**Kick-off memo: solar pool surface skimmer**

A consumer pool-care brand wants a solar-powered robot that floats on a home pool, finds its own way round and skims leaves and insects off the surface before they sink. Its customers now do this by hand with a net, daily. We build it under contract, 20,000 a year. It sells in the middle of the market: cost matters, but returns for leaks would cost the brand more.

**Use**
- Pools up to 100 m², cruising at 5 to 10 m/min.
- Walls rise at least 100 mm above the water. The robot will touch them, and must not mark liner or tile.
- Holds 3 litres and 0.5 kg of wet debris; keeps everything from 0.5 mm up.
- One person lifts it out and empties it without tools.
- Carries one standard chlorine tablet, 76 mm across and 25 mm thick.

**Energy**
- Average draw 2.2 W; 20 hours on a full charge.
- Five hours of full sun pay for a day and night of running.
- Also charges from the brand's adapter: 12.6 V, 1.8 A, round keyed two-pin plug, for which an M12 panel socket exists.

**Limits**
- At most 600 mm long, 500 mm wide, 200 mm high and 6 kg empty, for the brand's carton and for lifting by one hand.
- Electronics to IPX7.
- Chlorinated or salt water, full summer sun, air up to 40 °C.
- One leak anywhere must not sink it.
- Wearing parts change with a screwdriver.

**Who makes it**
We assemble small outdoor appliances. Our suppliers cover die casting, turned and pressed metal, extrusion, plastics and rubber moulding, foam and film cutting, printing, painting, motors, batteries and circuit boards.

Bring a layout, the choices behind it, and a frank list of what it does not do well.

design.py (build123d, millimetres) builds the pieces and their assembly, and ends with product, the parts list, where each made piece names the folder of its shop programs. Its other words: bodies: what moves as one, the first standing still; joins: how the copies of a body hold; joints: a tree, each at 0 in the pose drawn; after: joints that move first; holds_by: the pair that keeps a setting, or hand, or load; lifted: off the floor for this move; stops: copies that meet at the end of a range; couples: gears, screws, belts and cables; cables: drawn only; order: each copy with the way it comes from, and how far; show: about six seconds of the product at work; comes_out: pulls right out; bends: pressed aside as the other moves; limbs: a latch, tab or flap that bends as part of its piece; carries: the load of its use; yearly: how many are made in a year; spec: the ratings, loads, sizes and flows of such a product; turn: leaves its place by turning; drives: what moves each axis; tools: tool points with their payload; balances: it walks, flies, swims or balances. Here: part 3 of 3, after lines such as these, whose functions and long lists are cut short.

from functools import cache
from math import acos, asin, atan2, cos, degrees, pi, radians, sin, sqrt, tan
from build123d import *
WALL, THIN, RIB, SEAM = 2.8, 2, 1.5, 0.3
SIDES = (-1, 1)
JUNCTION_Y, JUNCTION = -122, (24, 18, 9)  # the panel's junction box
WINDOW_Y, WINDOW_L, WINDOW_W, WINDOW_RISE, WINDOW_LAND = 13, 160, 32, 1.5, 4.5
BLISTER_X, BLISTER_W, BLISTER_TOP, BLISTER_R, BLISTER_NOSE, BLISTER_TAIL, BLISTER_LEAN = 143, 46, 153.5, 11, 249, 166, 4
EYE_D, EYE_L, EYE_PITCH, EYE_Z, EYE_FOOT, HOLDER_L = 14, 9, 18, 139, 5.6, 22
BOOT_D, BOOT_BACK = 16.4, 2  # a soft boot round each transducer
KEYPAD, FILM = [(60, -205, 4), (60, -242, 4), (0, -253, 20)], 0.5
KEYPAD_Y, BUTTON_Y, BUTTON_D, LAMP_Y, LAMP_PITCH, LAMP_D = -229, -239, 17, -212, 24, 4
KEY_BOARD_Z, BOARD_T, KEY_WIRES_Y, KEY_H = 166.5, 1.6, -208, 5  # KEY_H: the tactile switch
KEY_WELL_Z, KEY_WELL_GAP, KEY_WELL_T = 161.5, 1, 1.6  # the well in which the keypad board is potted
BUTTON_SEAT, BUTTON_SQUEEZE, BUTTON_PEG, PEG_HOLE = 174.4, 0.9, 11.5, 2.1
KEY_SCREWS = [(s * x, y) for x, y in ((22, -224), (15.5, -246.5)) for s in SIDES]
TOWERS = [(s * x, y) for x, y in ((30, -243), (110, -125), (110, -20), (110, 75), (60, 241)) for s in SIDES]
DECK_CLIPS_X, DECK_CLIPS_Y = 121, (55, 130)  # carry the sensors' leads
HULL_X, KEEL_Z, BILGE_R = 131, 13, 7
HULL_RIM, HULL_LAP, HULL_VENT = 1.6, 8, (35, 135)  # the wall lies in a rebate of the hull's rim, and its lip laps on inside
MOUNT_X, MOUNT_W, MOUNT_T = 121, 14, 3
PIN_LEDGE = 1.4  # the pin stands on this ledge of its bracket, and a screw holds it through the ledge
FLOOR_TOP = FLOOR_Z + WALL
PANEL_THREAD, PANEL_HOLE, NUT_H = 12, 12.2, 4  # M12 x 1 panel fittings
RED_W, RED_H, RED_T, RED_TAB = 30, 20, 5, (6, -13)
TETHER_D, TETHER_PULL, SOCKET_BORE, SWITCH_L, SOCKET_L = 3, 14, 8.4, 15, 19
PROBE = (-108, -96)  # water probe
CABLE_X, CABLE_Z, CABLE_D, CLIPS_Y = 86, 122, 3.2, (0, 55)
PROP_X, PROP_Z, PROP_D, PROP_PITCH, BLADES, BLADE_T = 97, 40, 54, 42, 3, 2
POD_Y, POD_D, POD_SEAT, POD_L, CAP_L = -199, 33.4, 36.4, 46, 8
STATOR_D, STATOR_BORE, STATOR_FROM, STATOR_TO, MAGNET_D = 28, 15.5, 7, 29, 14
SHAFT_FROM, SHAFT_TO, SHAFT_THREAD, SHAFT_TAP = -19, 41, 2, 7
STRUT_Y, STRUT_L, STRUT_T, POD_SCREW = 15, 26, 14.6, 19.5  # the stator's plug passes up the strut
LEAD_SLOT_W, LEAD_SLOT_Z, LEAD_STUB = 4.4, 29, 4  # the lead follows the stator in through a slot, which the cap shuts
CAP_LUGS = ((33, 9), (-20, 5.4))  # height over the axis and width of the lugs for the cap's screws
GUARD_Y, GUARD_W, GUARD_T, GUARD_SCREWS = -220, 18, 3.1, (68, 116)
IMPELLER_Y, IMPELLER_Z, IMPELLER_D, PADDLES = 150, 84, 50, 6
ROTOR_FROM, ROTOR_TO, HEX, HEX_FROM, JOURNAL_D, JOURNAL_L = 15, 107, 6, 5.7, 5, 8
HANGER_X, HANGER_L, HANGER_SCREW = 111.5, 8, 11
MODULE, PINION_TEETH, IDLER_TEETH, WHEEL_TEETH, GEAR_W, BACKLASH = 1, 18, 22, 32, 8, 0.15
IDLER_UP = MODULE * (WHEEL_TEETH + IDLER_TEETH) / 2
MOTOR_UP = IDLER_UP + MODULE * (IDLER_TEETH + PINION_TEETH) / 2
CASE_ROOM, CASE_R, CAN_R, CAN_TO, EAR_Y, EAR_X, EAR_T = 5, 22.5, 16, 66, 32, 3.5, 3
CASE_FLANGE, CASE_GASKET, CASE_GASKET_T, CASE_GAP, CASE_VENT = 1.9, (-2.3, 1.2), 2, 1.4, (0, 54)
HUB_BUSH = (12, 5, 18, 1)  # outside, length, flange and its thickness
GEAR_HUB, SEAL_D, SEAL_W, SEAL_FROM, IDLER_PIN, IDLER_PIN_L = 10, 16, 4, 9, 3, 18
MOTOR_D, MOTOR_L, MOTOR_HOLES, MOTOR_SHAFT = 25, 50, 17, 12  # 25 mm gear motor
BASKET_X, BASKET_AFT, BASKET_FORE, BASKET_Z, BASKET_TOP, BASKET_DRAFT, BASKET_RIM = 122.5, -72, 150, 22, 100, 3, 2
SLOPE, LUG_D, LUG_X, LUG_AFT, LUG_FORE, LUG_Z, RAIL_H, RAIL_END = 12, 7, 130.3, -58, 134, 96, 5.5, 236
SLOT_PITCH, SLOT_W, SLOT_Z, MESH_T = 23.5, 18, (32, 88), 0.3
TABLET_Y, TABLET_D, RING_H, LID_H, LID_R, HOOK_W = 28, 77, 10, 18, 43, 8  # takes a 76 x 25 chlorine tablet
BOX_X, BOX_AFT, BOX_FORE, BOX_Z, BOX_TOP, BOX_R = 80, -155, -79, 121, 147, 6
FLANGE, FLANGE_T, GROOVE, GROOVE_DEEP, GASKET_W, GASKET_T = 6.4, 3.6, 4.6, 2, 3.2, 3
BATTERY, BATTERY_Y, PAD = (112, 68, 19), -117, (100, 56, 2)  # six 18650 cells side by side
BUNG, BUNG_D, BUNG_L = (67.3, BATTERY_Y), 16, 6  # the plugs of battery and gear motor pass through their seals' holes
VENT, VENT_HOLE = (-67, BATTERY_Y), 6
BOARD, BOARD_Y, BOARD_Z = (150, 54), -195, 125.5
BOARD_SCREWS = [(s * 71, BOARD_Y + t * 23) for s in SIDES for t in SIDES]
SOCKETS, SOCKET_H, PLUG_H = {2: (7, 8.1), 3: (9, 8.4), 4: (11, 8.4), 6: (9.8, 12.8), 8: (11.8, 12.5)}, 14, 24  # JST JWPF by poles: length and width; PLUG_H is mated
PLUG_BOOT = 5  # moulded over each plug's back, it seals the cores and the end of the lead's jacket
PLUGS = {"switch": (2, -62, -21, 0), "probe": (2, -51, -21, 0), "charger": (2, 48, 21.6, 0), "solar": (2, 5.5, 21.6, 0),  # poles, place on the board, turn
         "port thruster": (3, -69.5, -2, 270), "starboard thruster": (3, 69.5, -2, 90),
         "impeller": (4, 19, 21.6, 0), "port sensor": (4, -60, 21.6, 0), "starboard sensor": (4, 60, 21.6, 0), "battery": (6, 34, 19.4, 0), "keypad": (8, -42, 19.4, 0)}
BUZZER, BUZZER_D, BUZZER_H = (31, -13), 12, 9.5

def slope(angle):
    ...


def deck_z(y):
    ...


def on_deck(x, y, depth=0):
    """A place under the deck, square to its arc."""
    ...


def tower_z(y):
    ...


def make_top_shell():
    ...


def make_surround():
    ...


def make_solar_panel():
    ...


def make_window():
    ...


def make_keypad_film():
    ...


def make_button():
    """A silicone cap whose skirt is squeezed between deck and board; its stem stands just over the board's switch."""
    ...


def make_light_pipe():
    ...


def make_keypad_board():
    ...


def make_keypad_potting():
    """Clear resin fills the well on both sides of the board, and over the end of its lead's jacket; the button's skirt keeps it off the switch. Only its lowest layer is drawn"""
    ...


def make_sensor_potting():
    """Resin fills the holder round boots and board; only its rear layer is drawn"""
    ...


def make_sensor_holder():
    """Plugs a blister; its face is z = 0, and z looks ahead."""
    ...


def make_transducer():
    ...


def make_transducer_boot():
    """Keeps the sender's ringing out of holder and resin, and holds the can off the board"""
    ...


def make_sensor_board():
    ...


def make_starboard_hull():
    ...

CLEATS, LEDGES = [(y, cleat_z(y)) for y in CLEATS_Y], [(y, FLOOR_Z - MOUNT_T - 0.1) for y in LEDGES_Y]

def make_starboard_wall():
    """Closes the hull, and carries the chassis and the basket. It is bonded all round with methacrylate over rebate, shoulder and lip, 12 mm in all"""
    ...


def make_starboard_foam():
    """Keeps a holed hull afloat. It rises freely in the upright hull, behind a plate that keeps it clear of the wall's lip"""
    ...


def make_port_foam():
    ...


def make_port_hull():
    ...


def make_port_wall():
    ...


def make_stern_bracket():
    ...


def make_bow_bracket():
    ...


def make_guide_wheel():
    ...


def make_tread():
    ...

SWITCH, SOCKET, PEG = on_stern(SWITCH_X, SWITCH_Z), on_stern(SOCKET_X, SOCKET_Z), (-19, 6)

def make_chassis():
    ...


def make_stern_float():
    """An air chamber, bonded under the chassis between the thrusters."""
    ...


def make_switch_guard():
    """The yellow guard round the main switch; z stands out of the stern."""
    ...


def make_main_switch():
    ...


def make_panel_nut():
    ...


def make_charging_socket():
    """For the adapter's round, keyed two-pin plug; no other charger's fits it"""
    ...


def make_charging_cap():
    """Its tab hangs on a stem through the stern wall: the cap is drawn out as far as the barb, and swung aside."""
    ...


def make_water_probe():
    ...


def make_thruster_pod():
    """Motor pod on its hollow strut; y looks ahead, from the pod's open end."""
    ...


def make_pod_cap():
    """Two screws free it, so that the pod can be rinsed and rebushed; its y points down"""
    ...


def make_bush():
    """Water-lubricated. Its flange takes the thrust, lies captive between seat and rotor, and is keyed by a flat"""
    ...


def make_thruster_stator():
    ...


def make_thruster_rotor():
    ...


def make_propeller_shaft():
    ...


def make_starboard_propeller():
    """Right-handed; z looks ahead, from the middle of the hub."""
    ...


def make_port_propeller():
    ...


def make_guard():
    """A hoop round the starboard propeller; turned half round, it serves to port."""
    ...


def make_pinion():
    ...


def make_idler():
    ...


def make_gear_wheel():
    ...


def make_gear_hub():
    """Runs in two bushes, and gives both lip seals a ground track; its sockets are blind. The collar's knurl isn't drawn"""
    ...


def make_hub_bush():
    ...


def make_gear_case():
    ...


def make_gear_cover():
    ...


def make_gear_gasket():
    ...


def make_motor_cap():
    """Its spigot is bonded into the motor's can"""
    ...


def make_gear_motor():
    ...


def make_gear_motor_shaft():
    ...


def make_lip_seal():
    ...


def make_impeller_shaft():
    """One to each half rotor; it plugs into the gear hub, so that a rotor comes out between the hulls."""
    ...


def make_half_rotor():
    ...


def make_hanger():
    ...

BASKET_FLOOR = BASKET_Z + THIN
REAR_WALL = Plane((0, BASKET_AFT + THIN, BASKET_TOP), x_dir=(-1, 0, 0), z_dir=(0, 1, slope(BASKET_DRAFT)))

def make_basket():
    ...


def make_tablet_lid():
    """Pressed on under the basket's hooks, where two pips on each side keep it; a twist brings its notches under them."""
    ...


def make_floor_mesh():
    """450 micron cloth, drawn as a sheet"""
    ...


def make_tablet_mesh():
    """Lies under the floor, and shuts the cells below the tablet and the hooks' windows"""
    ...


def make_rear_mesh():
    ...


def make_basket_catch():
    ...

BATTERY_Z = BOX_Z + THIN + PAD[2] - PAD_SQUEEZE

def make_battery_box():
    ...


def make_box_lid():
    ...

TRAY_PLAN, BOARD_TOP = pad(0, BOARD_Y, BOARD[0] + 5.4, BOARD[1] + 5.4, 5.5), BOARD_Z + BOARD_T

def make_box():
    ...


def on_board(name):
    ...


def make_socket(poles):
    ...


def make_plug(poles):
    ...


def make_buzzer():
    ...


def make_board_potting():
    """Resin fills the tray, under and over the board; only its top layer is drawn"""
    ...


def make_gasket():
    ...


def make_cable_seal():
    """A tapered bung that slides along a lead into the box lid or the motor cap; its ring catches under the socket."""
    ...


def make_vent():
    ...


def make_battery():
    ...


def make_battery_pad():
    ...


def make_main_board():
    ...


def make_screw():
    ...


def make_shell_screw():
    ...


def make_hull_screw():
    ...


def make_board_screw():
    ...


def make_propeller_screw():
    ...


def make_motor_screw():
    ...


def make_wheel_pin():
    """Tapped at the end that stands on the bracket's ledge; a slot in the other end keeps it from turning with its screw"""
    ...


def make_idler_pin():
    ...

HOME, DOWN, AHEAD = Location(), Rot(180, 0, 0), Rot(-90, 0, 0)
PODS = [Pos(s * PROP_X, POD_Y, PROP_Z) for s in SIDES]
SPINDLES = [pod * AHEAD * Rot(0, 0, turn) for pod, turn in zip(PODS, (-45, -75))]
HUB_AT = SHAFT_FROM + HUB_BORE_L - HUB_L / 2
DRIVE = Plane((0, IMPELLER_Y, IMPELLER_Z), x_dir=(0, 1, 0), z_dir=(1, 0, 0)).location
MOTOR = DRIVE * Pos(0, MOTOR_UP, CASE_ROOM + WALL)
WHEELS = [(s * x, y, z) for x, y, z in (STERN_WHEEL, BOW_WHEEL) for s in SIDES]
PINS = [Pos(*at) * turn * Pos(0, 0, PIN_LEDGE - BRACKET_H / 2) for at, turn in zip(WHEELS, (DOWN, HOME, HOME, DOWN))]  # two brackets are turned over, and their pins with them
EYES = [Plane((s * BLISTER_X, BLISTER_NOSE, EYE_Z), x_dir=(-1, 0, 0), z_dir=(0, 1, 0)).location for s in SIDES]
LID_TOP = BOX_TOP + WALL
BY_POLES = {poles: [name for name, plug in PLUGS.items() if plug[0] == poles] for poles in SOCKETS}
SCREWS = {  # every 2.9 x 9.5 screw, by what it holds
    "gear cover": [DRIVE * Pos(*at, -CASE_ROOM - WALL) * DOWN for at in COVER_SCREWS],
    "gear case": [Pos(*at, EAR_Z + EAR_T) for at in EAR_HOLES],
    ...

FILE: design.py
if __name__ == "__main__":
    screw, board_screw, hull_screw, shell_screw = make_screw(), make_board_screw(), make_hull_screw(), make_shell_screw()
    wheel, tread, pin, bush, seal, bung = make_guide_wheel(), make_tread(), make_wheel_pin(), make_bush(), make_lip_seal(), make_cable_seal()
    stern_bracket, bow_bracket, holder, eye, sensor_board = make_stern_bracket(), make_bow_bracket(), make_sensor_holder(), make_transducer(), make_sensor_board()
    cap, stator, rotor, shaft, prop_screw = make_pod_cap(), make_thruster_stator(), make_thruster_rotor(), make_propeller_shaft(), make_propeller_screw()
    hanger, motor_screw, nut, foam = make_hanger(), make_motor_screw(), make_panel_nut(), make_battery_pad()
    boot, hub_bush = make_transducer_boot(), make_hub_bush()
    assembly = Compound(children=[
        HOME * make_chassis(),  # Chassis-1
        HOME * make_stern_float(),  # Stern float-1
        HOME * make_port_hull(),  # Port hull-1
        HOME * make_port_wall(),  # Port hull wall-1
        HOME * make_starboard_hull(),  # Starboard hull-1
        HOME * make_starboard_wall(),  # Starboard hull wall-1
        HOME * make_port_foam(),  # Port hull foam-1
        HOME * make_starboard_foam(),  # Starboard hull foam-1
        *[Pos(*WHEELS[k]) * turn * stern_bracket for k, turn in enumerate((Rot(0, 180, 0), HOME))],  # Stern bracket
        *[Pos(*WHEELS[k + 2]) * turn * bow_bracket for k, turn in enumerate((Rot(0, 0, 180), DOWN))],  # Bow bracket
        *[Pos(*at) * wheel for at in WHEELS],  # Guide wheel
        *[Pos(*at) * tread for at in WHEELS],  # Tread
        *[at * pin for at in PINS],  # Wheel pin
        HOME * make_top_shell(),  # Top shell-1
        HOME * make_surround(),  # Deck surround-1
        HOME * make_solar_panel(),  # Solar panel-1
        on_deck(0, WINDOW_Y) * make_window(),  # Window-1
        on_deck(0, KEYPAD_Y, FILM) * make_keypad_film(),  # Keypad film-1
        Pos(0, BUTTON_Y, BUTTON_SEAT) * make_button(),  # Button-1
        on_deck(0, LAMP_Y, WALL) * make_light_pipe(),  # Light pipe-1
        Pos(0, KEYPAD_Y, KEY_BOARD_Z) * make_keypad_board(),  # Keypad board-1
        HOME * make_keypad_potting(),  # Keypad potting-1
        *[at * holder for at in EYES],  # Sensor holder
        *[at * Pos(s * EYE_PITCH / 2, 0, 1) * eye for at in EYES for s in SIDES],  # Transducer
        *[at * Pos(s * EYE_PITCH / 2, 0, 1) * boot for at in EYES for s in SIDES],  # Transducer boot
        *[at * Pos(0, 0, 1 - EYE_L - BOOT_BACK) * Rot(0, 180, 0) * sensor_board for at in EYES],  # Sensor board
        *[at * make_sensor_potting() for at in EYES],  # Sensor potting
        SWITCH * make_switch_guard(),  # Switch guard-1
        SWITCH * Pos(0, 0, THIN) * make_main_switch(),  # Main switch-1
        SOCKET * make_charging_socket(),  # Charging socket-1
        SOCKET * make_charging_cap(),  # Charging cap-1
        *[at * Pos(0, 0, -WALL - NUT_H) * nut for at in (SWITCH, SOCKET)],  # Panel nut
        Pos(*PROBE, FLOOR_TOP) * make_water_probe(),  # Water probe-1
        *[at * make_thruster_pod() for at in PODS],  # Thruster pod
        *[at * AHEAD * cap for at in PODS],  # Pod cap
        *[at * AHEAD * end * bush for at in PODS for end in (HOME, Pos(0, 0, POD_SEAT) * DOWN)],  # Bush
        *[at * AHEAD * stator for at in PODS],  # Thruster stator
        *[at * rotor for at in SPINDLES],  # Thruster rotor
        *[at * shaft for at in SPINDLES],  # Propeller shaft
        SPINDLES[0] * Pos(0, 0, HUB_AT) * make_port_propeller(),  # Port propeller-1
        SPINDLES[1] * Pos(0, 0, HUB_AT) * make_starboard_propeller(),  # Starboard propeller-1
        *[at * DOWN * prop_screw for at in [spindle * Pos(0, 0, SHAFT_FROM - 3) for spindle in SPINDLES] + [place * Pos(0, 0, -PIN_LEDGE) for place in PINS]],  # Propeller screw
        *[Pos(0, GUARD_Y, 0) * Rot(0, 0, turn) * make_guard() for turn in (180, 0)],  # Propeller guard
        DRIVE * make_gear_case(),  # Gear case-1
        DRIVE * make_gear_cover(),  # Gear cover-1
        DRIVE * Pos(0, 0, -CASE_ROOM) * make_gear_gasket(),  # Gear gasket-1
        DRIVE * Pos(0, MOTOR_UP, CAN_TO) * make_motor_cap(),  # Motor cap-1
        MOTOR * make_gear_motor(),  # Gear motor-1
        MOTOR * make_gear_motor_shaft(),  # Gear motor shaft-1
        *[MOTOR * Pos(s * MOTOR_HOLES / 2, 0, -WALL) * DOWN * motor_screw for s in SIDES],  # Motor screw
        DRIVE * Pos(0, MOTOR_UP, 0) * make_pinion(),  # Pinion-1
        DRIVE * Pos(0, IDLER_UP, 0) * make_idler(),  # Idler-1
        DRIVE * Pos(0, IDLER_UP, -IDLER_PIN_L / 2) * make_idler_pin(),  # Idler pin-1
        DRIVE * make_gear_wheel(),  # Gear wheel-1
        DRIVE * make_gear_hub(),  # Gear hub-1
        *[DRIVE * turn * Pos(0, 0, CASE_ROOM - HUB_BUSH[3]) * hub_bush for turn in (DOWN, HOME)],  # Hub bush
        *[DRIVE * turn * Pos(0, 0, SEAL_FROM) * seal for turn in (DOWN, HOME)],  # Lip seal
        *[DRIVE * turn * make_impeller_shaft() for turn in (DOWN, HOME)],  # Impeller shaft
        *[DRIVE * Pos(0, 0, s * (ROTOR_FROM + ROTOR_TO) / 2) * make_half_rotor() for s in SIDES],  # Half rotor
        *[DRIVE * Pos(0, 0, s * HANGER_X) * hanger for s in SIDES],  # Hanger
        HOME * make_basket(),  # Basket-1
        Pos(0, 0, BASKET_FLOOR) * make_floor_mesh(),  # Floor mesh-1
        REAR_WALL.location * make_rear_mesh(),  # Rear mesh-1
        Pos(0, TABLET_Y, BASKET_Z - MESH_T) * make_tablet_mesh(),  # Tablet mesh-1
        Pos(0, TABLET_Y, BASKET_FLOOR + RING_H) * make_tablet_lid(),  # Tablet lid-1
        HOME * make_basket_catch(),  # Basket catch-1
        HOME * make_battery_box(),  # Battery box-1
        HOME * make_box_lid(),  # Box lid-1
        Pos(0, 0, BOX_TOP - GROOVE_DEEP) * make_gasket(),  # Box gasket-1
        *[at * bung for at in [Pos(*BUNG, LID_TOP), DRIVE * Pos(0, MOTOR_UP, CAN_TO + THIN)]],  # Cable seal
        *[at * make_vent() for at in [Pos(*VENT, LID_TOP), *[Pos(s * (HULL_X + WALL), *HULL_VENT) * Rot(0, s * 90, 0) for s in SIDES], DRIVE * Pos(*CASE_VENT, -CASE_ROOM - WALL) * DOWN]],  # Vent
        Pos(0, BATTERY_Y, BATTERY_Z) * make_battery(),  # Battery-1
        *[Pos(0, BATTERY_Y, z) * foam for z in (BOX_Z + THIN, BATTERY_Z + BATTERY[2])],  # Battery pad
        HOME * make_box(),  # Electronics box-1
        Pos(0, BOARD_Y, BOARD_Z) * make_main_board(),  # Main board-1
        HOME * make_board_potting(),  # Board potting-1
        Pos(BUZZER[0], BOARD_Y + BUZZER[1], BOARD_TOP) * make_buzzer(),  # Buzzer-1
        *[on_board(name) * make_socket(2) for name in BY_POLES[2]],  # Socket 2 pole
        *[on_board(name) * make_socket(3) for name in BY_POLES[3]],  # Socket 3 pole
        *[on_board(name) * make_socket(4) for name in BY_POLES[4]],  # Socket 4 pole
        *[on_board(name) * make_socket(6) for name in BY_POLES[6]],  # Socket 6 pole
        *[on_board(name) * make_socket(8) for name in BY_POLES[8]],  # Socket 8 pole
        *[on_board(name) * make_plug(2) for name in BY_POLES[2]],  # Plug 2 pole
        *[on_board(name) * make_plug(3) for name in BY_POLES[3]],  # Plug 3 pole
        *[on_board(name) * make_plug(4) for name in BY_POLES[4]],  # Plug 4 pole
        *[on_board(name) * make_plug(6) for name in BY_POLES[6]],  # Plug 6 pole
        *[on_board(name) * make_plug(8) for name in BY_POLES[8]],  # Plug 8 pole
        *[at * board_screw for at in [Pos(*p, BOARD_TOP) for p in BOARD_SCREWS] + [Pos(*p, KEY_BOARD_Z) * DOWN for p in KEY_SCREWS]
          + [pod * Pos(0, -THIN, z) * AHEAD * DOWN for pod in PODS for z, _ in CAP_LUGS]],  # Board screw
        *[at * hull_screw for s in SIDES for at in [Pos(s * MOUNT_X, y, z + MOUNT_T) for y, z in CLEATS] + [Pos(s * MOUNT_X, y, z) * DOWN for y, z in LEDGES]],  # Hull screw
        *[Pos(*at, tower_z(at[1]) - WALL) * DOWN * shell_screw for at in TOWERS],  # Shell screw
        *[at * screw for places in SCREWS.values() for at in places],  # Screw
    ])


# ---------------------------------------------------------------- product
BLUE, GREY, DARK, BLACK = "#3f9df2 plastic", "#58595d plastic", "#3a4148 plastic", "#1d1e21 plastic"
UP, BELOW, FORE, AFT, PORT, STARBOARD = [0, 0, 1], [0, 0, -1], [0, 1, 0], [0, -1, 0], [-1, 0, 0], [1, 0, 0]
DRAWER = [0, cos(radians(SLOPE)), -sin(radians(SLOPE))]
THRUSTER = "brushless wet-rotor motor 28 x 22, potted stator and sleeved rotor, 12 V 4 W, 0.012 N m, 1500 rpm"
GEAR_MOTOR = "brushless gear motor 25 mm with built-in driver, 12 V 2 W, 150 rpm, 0.065 N m, 35 mA unloaded"
REDUCTION, ROTOR_PULL = WHEEL_TEETH / PINION_TEETH, ROTOR_FROM - HEX_FROM + 0.5
DECK_LEADS = ("solar", "keypad", "port sensor", "starboard sensor")


def made(name, material, finish, **more):
    return {name: {"folder": name.lower().replace(" ", "_"), "material": material, "finish": finish, **more}}


def copies(name, first, last=None):
    return [f"{name}-{k}" for k in range(first, (last or first) + 1)]


def screws(holding):
    before = sum(len(SCREWS[key]) for key in list(SCREWS)[:list(SCREWS).index(holding)])
    return copies("Screw", before + 1, before + len(SCREWS[holding]))


def put(what, way=None, travel=30, **more):
    return {"put": [what] if isinstance(what, str) else what, **({"from": list(way), "travel": travel} if way else {}), **more}


def out_of(place, way=1):
    return [way * v for v in Plane(place).z_dir]


def lead(*corners, d=CABLE_D, finish="black rubber"):
    """A cable along straight runs, bent at over three diameters."""
    spots, through = [Vector(*c) for c in corners], []
    ways = [(b - a).normalized() for a, b in zip(spots, spots[1:])]
    for spot, come, go in zip(spots[1:], ways, ways[1:]):
        run = 3.3 * d * slope(come.get_angle(go) / 2)
        through += [(spot - come * run, come), (spot + go * run, go)]
    return {"d": d, "finish": finish, "through": [["frame", list(p), list(w)] for p, w in [(spots[0], ways[0]), *through, (spots[-1], ways[-1])]]}


PLUG_TOP, LOOP_Z = BOARD_TOP + PLUG_H + PLUG_BOOT, LID_TOP + 6
OVER_PLUGS, SOLAR_LEAD_Z, KEY_LEAD_Z = PLUG_TOP + 11, deck_z(JUNCTION_Y) - WALL - JUNCTION[2] + 2, PLUG_TOP - PLUG_BOOT - 1


def to_plug(name, rise=0):
    """A lead that climbs to its plug turns through more than a right angle, and starts its bend higher."""
    x, y, _ = (on_board(name) * Pos(0, -0.9)).position
    return (x, y, OVER_PLUGS + rise), (x, y, PLUG_TOP)


def connector(half, name):
    poles = PLUGS[name][0]
    return f"{half} {poles} pole-{BY_POLES[poles].index(name) + 1}"


def thruster_steps(k, propeller):
    """The stator's plug is fed up the strut first, and its lead follows it in through the pod's slot."""
    return [{"group": f"spindle {k}", "steps": [put(f"Propeller shaft-{k}"), put(f"Thruster rotor-{k}", FORE, 45)]},
            {"group": f"cap {k}", "steps": [put(f"Pod cap-{k}"), put(f"Bush-{2 * k - 1}", FORE, 12)]},
            {"group": f"thruster {k}", "steps": [put(f"Thruster pod-{k}"), put(f"Bush-{2 * k}", AFT, 50), put(f"Thruster stator-{k}", AFT, 40), put(f"@spindle {k}", AFT, 55),
                                                 put(f"@cap {k}", AFT, 30), put(copies("Board screw", 7 + 2 * k, 8 + 2 * k), AFT, 15), put(propeller, AFT, 20), put(f"Propeller screw-{k}", AFT, 20)]}]


def hull_steps(k, name, way):
    wheels = [{"group": f"wheel {n}", "steps": [put(f"Guide wheel-{n}"), put(f"Tread-{n}", in_place="poured")]} for n in (k, k + 2)]
    wall = {"group": f"{name} wall", "steps": [put(f"{name} wall-1"), put(f"Vent-{k + 1}", way, 15)]}
    return [*wheels, wall, {"group": name, "steps": [put(f"{name}-1"), put(f"{name} foam-1", in_place="poured"), put(f"@{name} wall", [-v for v in way], 40),
                                               put([f"Stern bracket-{k}", f"Bow bracket-{k}"], way, 70), put(screws(f"brackets {way[0]}"), way, 60),
                                               put(f"@wheel {k}", way, 60), put(f"@wheel {k + 2}", way, 60), *[step for n in (k, k + 2) for step in (put(f"Wheel pin-{n}", out_of(PINS[n - 1]), 45), put(f"Propeller screw-{n + 2}", out_of(PINS[n - 1], -1), 20))]]}]


def sensor_steps(k):
    eyes = (2 * k - 1, 2 * k)
    return [*[{"group": f"eye {n}", "steps": [put(f"Transducer boot-{n}"), put(f"Transducer-{n}", FORE, 15)]} for n in eyes],
            {"group": f"sensor {k}", "steps": [put(f"Sensor holder-{k}"), *[put(f"@eye {n}", FORE, 15) for n in eyes], put(f"Sensor board-{k}", AFT, 20), put(f"Sensor potting-{k}", in_place="poured")]}]


def sensor_lead(s, name):
    """Clipped under the deck, and then a loop above the chassis's floor."""
    x, z = s * DECK_CLIPS_X, lambda y: deck_z(y) - 2 * WALL - 3
    return lead((s * BLISTER_X, BLISTER_NOSE - HOLDER_L, EYE_Z - 3), (s * BLISTER_X, 216, EYE_Z - 3), (x, 216, EYE_Z - 3), (x, 195, EYE_Z - 3), (x, 172, z(172) - 1), *[(x, y, z(y)) for y in DECK_CLIPS_Y[::-1]],
                (x, -55, 156), (s * 97, -55, 140), (s * 97, 45, 130), (s * 73, 45, 130), (s * 73, -58, LOOP_Z + 1), (s * 82, -140, LOOP_Z + 1), *to_plug(name, 5))


def stern_lead(place, depth, name, aside=0):
    tail, bend = ((place * Pos(0, 0, -depth - run)).position for run in (0, 11.5))
    return lead(tail, bend, (bend.X + aside, bend.Y, OVER_PLUGS), *to_plug(name))


product = {
    "name": "Solar pool surface skimmer",
    "yearly": 20000,
    "pieces": {
        **made("Top shell", "ASA", BLUE), **made("Deck surround", "ASA", DARK), **made("Window", "PC", "clear"), **made("Keypad film", "PET", "#3a93e4 plastic"),
        **made("Button", "silicone", "#66b1f5 plastic"), **made("Light pipe", "PC", "clear"), **made("Sensor holder", "ASA", BLACK), **made("Chassis", "ASA", GREY), **made("Stern float", "ASA", BLACK),
        **made("Port hull", "ASA", GREY), **made("Starboard hull", "ASA", GREY), **made("Port hull wall", "ASA", GREY), **made("Starboard hull wall", "ASA", GREY),
        **made("Transducer boot", "silicone", BLACK),
        **made("Stern bracket", "ASA", DARK), **made("Bow bracket", "ASA", DARK), **made("Guide wheel", "PP", BLACK), **made("Tread", "TPE", "#4b4e53 plastic"),
        **made("Wheel pin", "stainless steel 316", "stainless steel", threads=[{"male": False, "d": SHAFT_THREAD, "pitch": 0.4, "from": [0, 0, 0], "to": [0, 0, SHAFT_TAP]}]), **made("Switch guard", "ASA", "#f7c600 plastic"), **made("Charging cap", "silicone", "#ee3b3b plastic"),
        **made("Thruster pod", "ASA", BLACK), **made("Pod cap", "ASA", BLACK), **made("Propeller guard", "PP-GF30", "#303134 plastic"),
        **made("Bush", "HDPE", "white plastic"), **made("Hanger", "HDPE", BLACK),
        **made("Propeller shaft", "stainless steel 316", "stainless steel", threads=[{"male": False, "d": SHAFT_THREAD, "pitch": 0.4, "from": [0, 0, SHAFT_FROM], "to": [0, 0, SHAFT_FROM + SHAFT_TAP]}]),
        **made("Port propeller", "PP-GF30", "#272b31 plastic"), **made("Starboard propeller", "PP-GF30", "#272b31 plastic"),
        **made("Gear case", "ASA", BLACK), **made("Gear cover", "ASA", BLACK), **made("Motor cap", "ASA", BLACK), **made("Gear gasket", "foam", "black foam"),  # closed-cell EPDM
        **made("Pinion", "acetal (POM)", "white plastic"), **made("Idler", "PA6", "#e4dcc3 plastic"), **made("Gear wheel", "acetal (POM)", "white plastic"),
        **made("Impeller shaft", "stainless steel 316", "stainless steel"), **made("Half rotor", "PP", BLACK), **made("Gear hub", "stainless steel 316", "stainless steel"),
        **made("Basket", "PP", BLACK), **made("Tablet lid", "PP", "clear"),
        **made("Floor mesh", "PP", "clear"), **made("Tablet mesh", "PP", "clear"), **made("Rear mesh", "PP", "clear"),
        **made("Basket catch", "ASA", BLACK, flexible=True),
        **made("Electronics box", "PC-ABS V0", BLACK), **made("Battery box", "PC-ABS V0", BLACK), **made("Box lid", "PC-ABS V0", BLACK), **made("Box gasket", "foam", "black foam"),  # closed-cell EPDM
        **made("Cable seal", "silicone", "#d9662b plastic"), **made("Battery pad", "foam", "black foam"),
        **made("Main board", "FR4", "green plastic"), **made("Keypad board", "FR4", "green plastic"), **made("Sensor board", "FR4", "green plastic"),
        "Solar panel": {"bought": "laminated monocrystalline solar panel 18 V 14 W with window slot and junction box", "material": "ETFE laminate", "finish": "#34455c plastic", "grams": 450},
        "Battery": {"bought": "lithium-ion pack 3S2P 18650, 11.1 V 5000 mAh, with protection board and thermistor", "finish": "#2a5fb0 plastic", "grams": 320},
        "Thruster stator": {"bought": THRUSTER, "material": "epoxy", "finish": "black plastic", "grams": 46},
        "Thruster rotor": {"bought": THRUSTER, "material": "stainless steel", "finish": "stainless steel", "grams": 18},
        "Gear motor": {"bought": GEAR_MOTOR, "material": "steel", "finish": "zinc steel", "grams": 88,
                       "threads": [{"male": False, "d": 3, "pitch": 0.5, "from": [s * MOTOR_HOLES / 2, 0, 0], "to": [s * MOTOR_HOLES / 2, 0, 5]} for s in SIDES]},
        "Gear motor shaft": {"bought": GEAR_MOTOR, "material": "steel", "finish": "steel", "grams": 2},
        "Lip seal": {"bought": "rotary shaft seal 10 x 16 x 4, FKM, stainless spring", "material": "rubber FKM", "finish": "black rubber", "grams": 1},
        "Hub bush": {"bought": "flanged plain bush 10 x 12 x 5, flange 18, plastic", "material": "PA6", "finish": "dark grey plastic", "grams": 0.5},
        "Buzzer": {"bought": "sealed piezo buzzer 12 x 9.5, IP67, 3.3 V", "material": "PBT", "finish": "black plastic", "grams": 1.5},
        **{f"{half} {poles} pole": {"bought": f"JST JWPF sealed connector, {kind}, {poles} poles, IPX7, 3 A", "material": "PBT", "finish": "white plastic", "grams": 0.6 + poles / 5}
           for half, kind in (("Socket", "board header"), ("Plug", "latching cable plug, overmoulded on its lead")) for poles in SOCKETS},
        "Transducer": {"bought": "sealed ultrasonic transducer 40 kHz, 14 x 9", "material": "aluminium", "finish": "black paint", "grams": 2.5},
        "Main switch": {"bought": "latching push switch, square head, M12, IP67, 24 V 2 A, with potted lead", "material": "PA6", "finish": "#85858b plastic", "grams": 7,
                        "threads": [{"male": True, "d": PANEL_THREAD, "pitch": 1, "from": [0, 0, 0], "to": [0, 0, -12]}]},
        "Charging socket": {"bought": "round keyed two-pin panel socket, M12, IP67 unmated, 24 V 5 A, with potted lead", "material": "PA6", "finish": "black plastic", "grams": 5,
                            "threads": [{"male": True, "d": PANEL_THREAD, "pitch": 1, "from": [0, 0, 0], "to": [0, 0, -14]}]},
        "Panel nut": {"bought": "thin panel nut M12x1, hexagon 17, 4 thick", "material": "brass, nickel-plated", "finish": "nickel", "grams": 4.6,
                      "threads": [{"male": False, "d": PANEL_THREAD, "pitch": 1, "from": [0, 0, 0], "to": [0, 0, NUT_H]}]},
        "Vent": {"bought": "self-adhesive vent 12 mm, IP67", "material": "PET", "finish": "white plastic", "grams": 0.05},  # a porous PTFE membrane on a PET ring, which passes air and sound; drawn as a disc
        "Sensor potting": {"bought": "potting resin, two-part epoxy", "material": "epoxy", "finish": "black plastic", "grams": 8},
        "Keypad potting": {"bought": "potting resin, clear two-part polyurethane", "material": "polyurethane", "finish": "clear", "grams": 28},
        "Board potting": {"bought": "potting resin, two-part polyurethane", "material": "polyurethane", "finish": "black plastic", "grams": 100},
        **{f"{side} hull foam": {"bought": "two-part polyurethane buoyancy foam, closed cells, 32 kg/m3", "material": "polyurethane foam", "finish": "#e8dfc0 plastic", "grams": 61} for side in ("Port", "Starboard")},
        "Water probe": {"bought": "water probe with two 316 pins, potted, 3.3 V", "material": "ABS", "finish": "black plastic", "grams": 4},
        **{name: {"bought": size, "material": "stainless steel 316", "finish": "stainless steel"} for name, size in (
            ("Screw", "TAPPING 2.9x9.5"), ("Shell screw", "TAPPING 2.9x13"), ("Hull screw", "TAPPING 3.5x13"), ("Board screw", "TAPPING 2.2x6.5"),
            ("Propeller screw", "ISO7045 M2x8"), ("Motor screw", "ISO10642 M3x6"), ("Idler pin", "ISO2338 3x18"))},
    },
    "bodies": {
        "frame": ["Chassis-1"],
        **{f"{side} propeller": [f"{side.title()} propeller-1", f"Propeller shaft-{k}", f"Thruster rotor-{k}", f"Propeller screw-{k}"] for k, side in ((1, "port"), (2, "starboard"))},
        "impeller": ["Gear wheel-1", "Gear hub-1", *copies("Impeller shaft", 1, 2), *copies("Half rotor", 1, 2)],
        "idler": ["Idler-1"],
        "pinion": ["Pinion-1", "Gear motor shaft-1"],
        **{f"guide wheel {k}": [f"Guide wheel-{k}", f"Tread-{k}"] for k in range(1, 5)},
        "charging cap": ["Charging cap-1"],
        "basket": ["Basket-1", "Floor mesh-1", "Rear mesh-1", "Tablet mesh-1", "Tablet lid-1"],
    },

    "joins": [
        *[[f"{side} hull {part}-1", f"{side} hull-1", "glue"] for side in ("Port", "Starboard") for part in ("wall", "foam")], ["Stern float-1", "Chassis-1", "glue"],
        *[[f"Tread-{k}", f"Guide wheel-{k}", "overmould"] for k in range(1, 5)],
        *[[f"Propeller screw-{k + 2}", f"Wheel pin-{k}", "glue"] for k in range(1, 5)],  # a locking patch on the thread, which a tool undoes
        *[[name, "Top shell-1", "glue"] for name in ("Solar panel-1", "Window-1", "Keypad film-1", "Light pipe-1", "Keypad potting-1", *copies("Sensor holder", 1, 2))],
        *[join for k, n in enumerate((1, 1, 2, 2), 1) for join in (
            [f"Transducer-{k}", f"Transducer boot-{k}", "press"], [f"Transducer boot-{k}", f"Sensor holder-{n}", "press"], [f"Transducer-{k}", f"Sensor board-{n}", "solder"])],
        *[join for k in (1, 2) for join in (
            [f"Thruster stator-{k}", f"Thruster pod-{k}", "glue"], [f"Thruster rotor-{k}", f"Propeller shaft-{k}", "glue"],
            [f"Propeller screw-{k}", f"Propeller shaft-{k}", "glue"], [f"Motor screw-{k}", "Gear motor-1", "glue"],  # a locking patch on the thread, which a tool undoes
            [f"Sensor potting-{k}", f"Sensor holder-{k}", "glue"])],
        ["Motor cap-1", "Gear case-1", "glue"], ["Pinion-1", "Gear motor shaft-1", "press"], ["Gear wheel-1", "Gear hub-1", "press"],
        *[[f"{name}-{k}", seat, "press"] for name in ("Lip seal", "Hub bush") for k, seat in ((1, "Gear cover-1"), (2, "Gear case-1"))],
        ["Water probe-1", "Chassis-1", "glue"],
        ["Floor mesh-1", "Basket-1", "weld"], ["Rear mesh-1", "Basket-1", "weld"], ["Tablet mesh-1", "Basket-1", "weld"], ["Tablet lid-1", "Basket-1", "snap"],
        ["Battery pad-1", "Battery box-1", "glue"], ["Battery pad-2", "Battery-1", "glue"],
        ["Cable seal-1", "Box lid-1", "press"], ["Cable seal-2", "Motor cap-1", "press"],
        ["Board potting-1", "Electronics box-1", "glue"], ["Buzzer-1", "Main board-1", "solder"],
        *[join for name in PLUGS for join in ([connector("Socket", name), "Main board-1", "solder"], [connector("Plug", name), connector("Socket", name), "snap"])],
        *[[vent, name, "glue"] for vent, name in zip(copies("Vent", 1, 4), ("Box lid-1", "Port hull wall-1", "Starboard hull wall-1", "Gear cover-1"))],
    ],
    "joints": [
        *[{"name": f"{side} propeller", "type": "hinge", "on": "frame", "moves": f"{side} propeller", "at": [s * PROP_X, POD_Y, PROP_Z], "axis": FORE} for s, side in zip(SIDES, ("port", "starboard"))],
        *[{"name": name, "type": "hinge", "on": "frame", "moves": name, "at": [0, IMPELLER_Y, IMPELLER_Z + up], "axis": PORT} for name, up in (("impeller", 0), ("idler", IDLER_UP), ("pinion", MOTOR_UP))],
        *[{"name": f"guide wheel {k + 1}", "type": "hinge", "on": "frame", "moves": f"guide wheel {k + 1}", "at": list(at), "axis": UP} for k, at in enumerate(WHEELS)],
        # the basket leaves at the bow, downward and below the feet, so the skimmer is lifted or set at a table's edge for it
        {"name": "basket", "type": "slide", "on": "frame", "moves": "basket", "at": [0, LUG_AFT, LUG_Z], "axis": DRAWER, "range": [0, 360],
         "comes_out": True, "lifted": True, "holds_by": ["Basket catch-1", "Basket-1"]},
        {"name": "charging cap", "type": "turn-slide", "on": "frame", "moves": "charging cap", "at": list((SOCKET * Pos(*RED_TAB)).position), "axis": out_of(SOCKET),
         "range": {"slide": [0, TETHER_PULL], "turn": [0, 120]}, "after": {"charging cap.slide": TETHER_PULL}, "holds_by": ["Charging cap-1", "Charging socket-1"]},
    ],
    "limbs": [{"name": "button", "of": "Button-1", "box": [[-7, -7, -4], [7, 7, 5.5]], "at": [0, 7, 3.8], "axis": STARBOARD, "range": [0, 4]}],
    "stops": [{"joint": "basket", "at": 0, "between": ["Basket-1", "Starboard hull wall-1"]}],
    "bends": [["Basket catch-1", "Basket-1"]],
    "couples": [
        {"follows": "idler", "drive": "impeller", "ratio": -WHEEL_TEETH / IDLER_TEETH, "between": ["Idler-1", "Gear wheel-1"]},
        {"follows": "pinion", "drive": "idler", "ratio": -IDLER_TEETH / PINION_TEETH, "between": ["Pinion-1", "Idler-1"]},
    ],
    "drives": [
        *[{"joint": f"{side} propeller", "by": [f"Thruster stator-{k}", f"Thruster rotor-{k}"], "rated": 0.012, "peak": 0.03, "speed": 9000} for k, side in ((1, "port"), (2, "starboard"))],
        {"joint": "impeller", "by": ["Gear motor-1", "Gear motor shaft-1"], "rated": 0.1, "peak": 0.25, "speed": round(150 * 6 * 11.1 / 12 / REDUCTION)},  # 78 rpm: the paddles sweep at 12 m/min
    ],
    "tools": [{"on": "Basket-1", "at": [0, TABLET_Y, BASKET_FLOOR], "payload_kg": 0.5}],
    "balances": True,  # it swims
    "carries": [{"on": ["Basket-1"], "newtons": 5}],
    # Rails. VBAT 11.1 V from the pack, through a 4 A fuse and the transistor Q2, whose gate the main switch works; 0.2 A cruising, 2.2 A with all motors stalled, 2.8 A from both chargers.
    #   3V3, 0.5 A, from U2 on the main board. The pack is charged by the panel (18 V 0.8 A, through U3) or the adapter (12.6 V 1.8 A, through the ideal diode U6, Q3 and Q4).
    #   U7 stops both chargers under 0 C, over 45 C, or with more than 13 V at the socket. Switched off and in the dark, the pack gives under 0.1 mA.
    # Port and starboard thruster: sensorless drivers U4 and U5, good for 1.5 A and limited to 0.75 A each, three-core leads up the struts to J5 and J6.
    # Impeller motor: its own driver; VBAT, ground, speed and pulse by a four-core lead to J7. Sensor boards: VBAT, ground and a serial pair to J8 and J9.
    # Keypad: seven cores to J10. Water probe: J11. Battery with thermistor: J1. Main switch: J2, it cuts all drives. Charging socket: J3. Panel: J4.
    # Battery and keypad have plugs of their own; among plugs of one size a swap does no harm. There are no brakes, encoders or fans.
    # At 10 m/min: impeller 0.8 W (0.39 unloaded, and 0.022 N m for seals and paddles), thrusters 0.8 W, drivers 0.1 W, controller and radio 0.35 W, sensors and lamps 0.15 W.
    #   That is 2.2 W, or 23 hours on nine tenths of 55.5 Wh.
    "cables": [
        *[lead((s * PROP_X, POD_Y + STRUT_Y, PROP_Z + STATOR_D / 2 + LEAD_STUB), (s * PROP_X, POD_Y + STRUT_Y, OVER_PLUGS), *to_plug(f"{side} thruster")) for s, side in zip(SIDES, ("port", "starboard"))],
        lead((CASE_ROOM + WALL + MOTOR_L, IMPELLER_Y, IMPELLER_Z + MOTOR_UP), (CABLE_X, IMPELLER_Y, IMPELLER_Z + MOTOR_UP), (CABLE_X, 120, CABLE_Z), (CABLE_X, -20, CABLE_Z), (45, -58, LOOP_Z + 1),
             (19, -140, LOOP_Z + 1), *to_plug("impeller", 6)),
        stern_lead(SWITCH, SWITCH_L - THIN, "switch", aside=-32), stern_lead(SOCKET, SOCKET_L, "charger"),
        lead((*PROBE, FLOOR_TOP + 6), (*PROBE, LOOP_Z), (-88, -150, LOOP_Z), (-51, -194, OVER_PLUGS), *to_plug("probe")),
        lead((BATTERY[0] / 2, BATTERY_Y, BATTERY_Z + 4), (*BUNG, BATTERY_Z + 4), (*BUNG, LID_TOP + 13), (34, -150, OVER_PLUGS - 1), *to_plug("battery")),
        # each of the deck's four leads has 300 mm or more free, so that the deck is lifted 150 mm, or stood on its stern edge, with its plugs in
        sensor_lead(-1, "port sensor"), sensor_lead(1, "starboard sensor"),
        lead((0, JUNCTION_Y + JUNCTION[1] / 2, SOLAR_LEAD_Z), (0, -98, SOLAR_LEAD_Z), (48, -60, LOOP_Z + 6), (48, 5, 135), (24, 5, 135), (24, -60, LOOP_Z), (5.5, -140, LOOP_Z), *to_plug("solar", 7)),
        lead((-10, KEY_WIRES_Y, KEY_WELL_Z), (-10, KEY_WIRES_Y, KEY_LEAD_Z), (-10, -182, KEY_LEAD_Z), (-10, -165, LOOP_Z), (-24, -60, LOOP_Z), (-24, -15, 135), (-48, -15, 135), (-48, -60, LOOP_Z),
             (-42, -140, LOOP_Z), *to_plug("keypad", 6)),
    ],
    # Each plug goes in from above once the boxes are shut; the deck's four are plugged as it hangs over the chassis, and the battery's is the last. Leads are left out of the order
    "order": [
        {"group": "cover", "steps": [put("Gear cover-1"), put("Hub bush-1", STARBOARD, 12), put("Lip seal-1", PORT, 12), put("Gear gasket-1", STARBOARD, 10), put("Vent-4", PORT, 10)]},
        {"group": "motor", "steps": [put(["Gear motor-1", "Gear motor shaft-1"])]},
        {"group": "hub", "steps": [put("Gear hub-1"), put("Gear wheel-1", PORT, 25)]},
        {"group": "drive", "steps": [put("Gear case-1"), put("Hub bush-2", PORT, 20), put("Lip seal-2", STARBOARD, 60), put("@motor", STARBOARD, 75), put(copies("Motor screw", 1, 2), PORT, 25),
                                     put("Idler pin-1", PORT, 25), put("Pinion-1", PORT, 20), put("Idler-1", PORT, 20), put("@hub", PORT, 30), put("@cover", PORT, 20), put(screws("gear cover"), PORT, 15),
                                     put("Motor cap-1", STARBOARD, 12), put("Cable seal-2", STARBOARD, 14)]},
        *thruster_steps(1, "Port propeller-1"), *thruster_steps(2, "Starboard propeller-1"), *hull_steps(1, "Port hull", PORT), *hull_steps(2, "Starboard hull", STARBOARD), *sensor_steps(1), *sensor_steps(2),
        *[{"group": f"rotor {k}", "steps": [put(f"Impeller shaft-{k}"), put(f"Half rotor-{k}", way, 110), put(f"Hanger-{k}", way, 15)]} for k, way in ((1, PORT), (2, STARBOARD))],
        {"group": "board", "steps": [put("Main board-1"), put(["Buzzer-1", *[connector("Socket", name) for name in PLUGS]], UP, 15)]},
        {"group": "tray", "steps": [put("Electronics box-1"), put("@board", UP), put(copies("Board screw", 1, 4), UP), put("Board potting-1", in_place="poured")]},
        {"group": "lid", "steps": [put("Box lid-1"), put("Vent-1", UP, 10)]},
        {"group": "box", "steps": [put("Battery box-1"), put("Battery pad-1", UP), put("Battery-1", UP), put("Battery pad-2", UP), put("Box gasket-1", UP, 10),
                                   put("@lid", UP), put(screws("lid"), UP), put("Cable seal-1", UP, 14)]},
        {"group": "deck", "steps": [put("Top shell-1"), put("Deck surround-1", UP, 45), put(screws("surround"), BELOW), put("Solar panel-1", UP), put("Window-1", UP), put("Keypad film-1", UP, 10),
                                    put(["Button-1", "Light pipe-1"], BELOW), put("Keypad board-1", BELOW), put(copies("Board screw", 5, 8), BELOW), put("Keypad potting-1", in_place="poured"),
                                    put("@sensor 1", FORE), put("@sensor 2", FORE)]},
        {"group": "basket", "steps": [put("Basket-1"), put("Floor mesh-1", UP, 90), put("Tablet mesh-1", BELOW, 20), put("Rear mesh-1", out_of(REAR_WALL.location), 20), put("Tablet lid-1", UP, 75)]},
        put("Chassis-1"), put("Stern float-1", BELOW, 20), put("@drive", UP, 100), put(screws("gear case"), UP, 40),
        put("Basket catch-1", BELOW, 20), put(screws("catch"), UP, 60),
        put("@thruster 1", BELOW), put("@thruster 2", BELOW), put(screws("pods"), UP, 60), put(copies("Propeller guard", 1, 2), AFT, 50), put(screws("guards"), UP, 60),
        put("Switch guard-1", out_of(SWITCH), 20), put("Main switch-1", out_of(SWITCH), 35), put("Panel nut-1", out_of(SWITCH, -1), 20),
        put("Charging socket-1", out_of(SOCKET)), put("Panel nut-2", out_of(SOCKET, -1), 20), put("Charging cap-1", out_of(SOCKET)),
        put("@Port hull", PORT, 40), put("@Starboard hull", STARBOARD, 40),
        put(copies("Hull screw", 1, 3) + copies("Hull screw", 7, 9), UP, 40), put(copies("Hull screw", 4, 6) + copies("Hull screw", 10, 12), BELOW, 110),
        *[put(f"@rotor {k}", path=[[s * ROTOR_PULL, 0, 0], [0, 52, 0], [-s * ROTOR_PULL, 0, 0], [0, 0, -125]]) for k, s in zip((1, 2), SIDES)], put(screws("hangers"), UP, 50),
        put("Water probe-1", UP, 90), put("@tray", UP, 60), put(screws("tray"), UP, 50), put("@box", UP, 60), put(screws("box"), UP, 50),
        put([connector("Plug", name) for name in PLUGS if name not in (*DECK_LEADS, "battery")], UP), put([connector("Plug", name) for name in DECK_LEADS], UP), put(connector("Plug", "battery"), UP),
        put("@deck", UP, 110), put(copies("Shell screw", 1, len(TOWERS)), BELOW, 60), put("@basket", DRAWER, 370),
    ],
    "show": [
        {"move": {"port propeller": -1800, "starboard propeller": 1800, "impeller": 720}, "seconds": 2.5, "steady": True},
        {"move": {"port propeller": -1080, "starboard propeller": 2520, "impeller": 1080, "guide wheel 1": 360, "guide wheel 3": 360}, "seconds": 1.5, "steady": True},
        {"move": {"basket": 280}, "seconds": 1.2},
        {"move": {"basket": 0}, "seconds": 1.2},
    ],
    "spec": {"size": [444, 542, 180], "grams": 4950, "volts": 11.1, "watts": 2.2, "run_hours": 20, "ip": 67},  # watts is the mean; the rating is IPX7, with no dust class
}
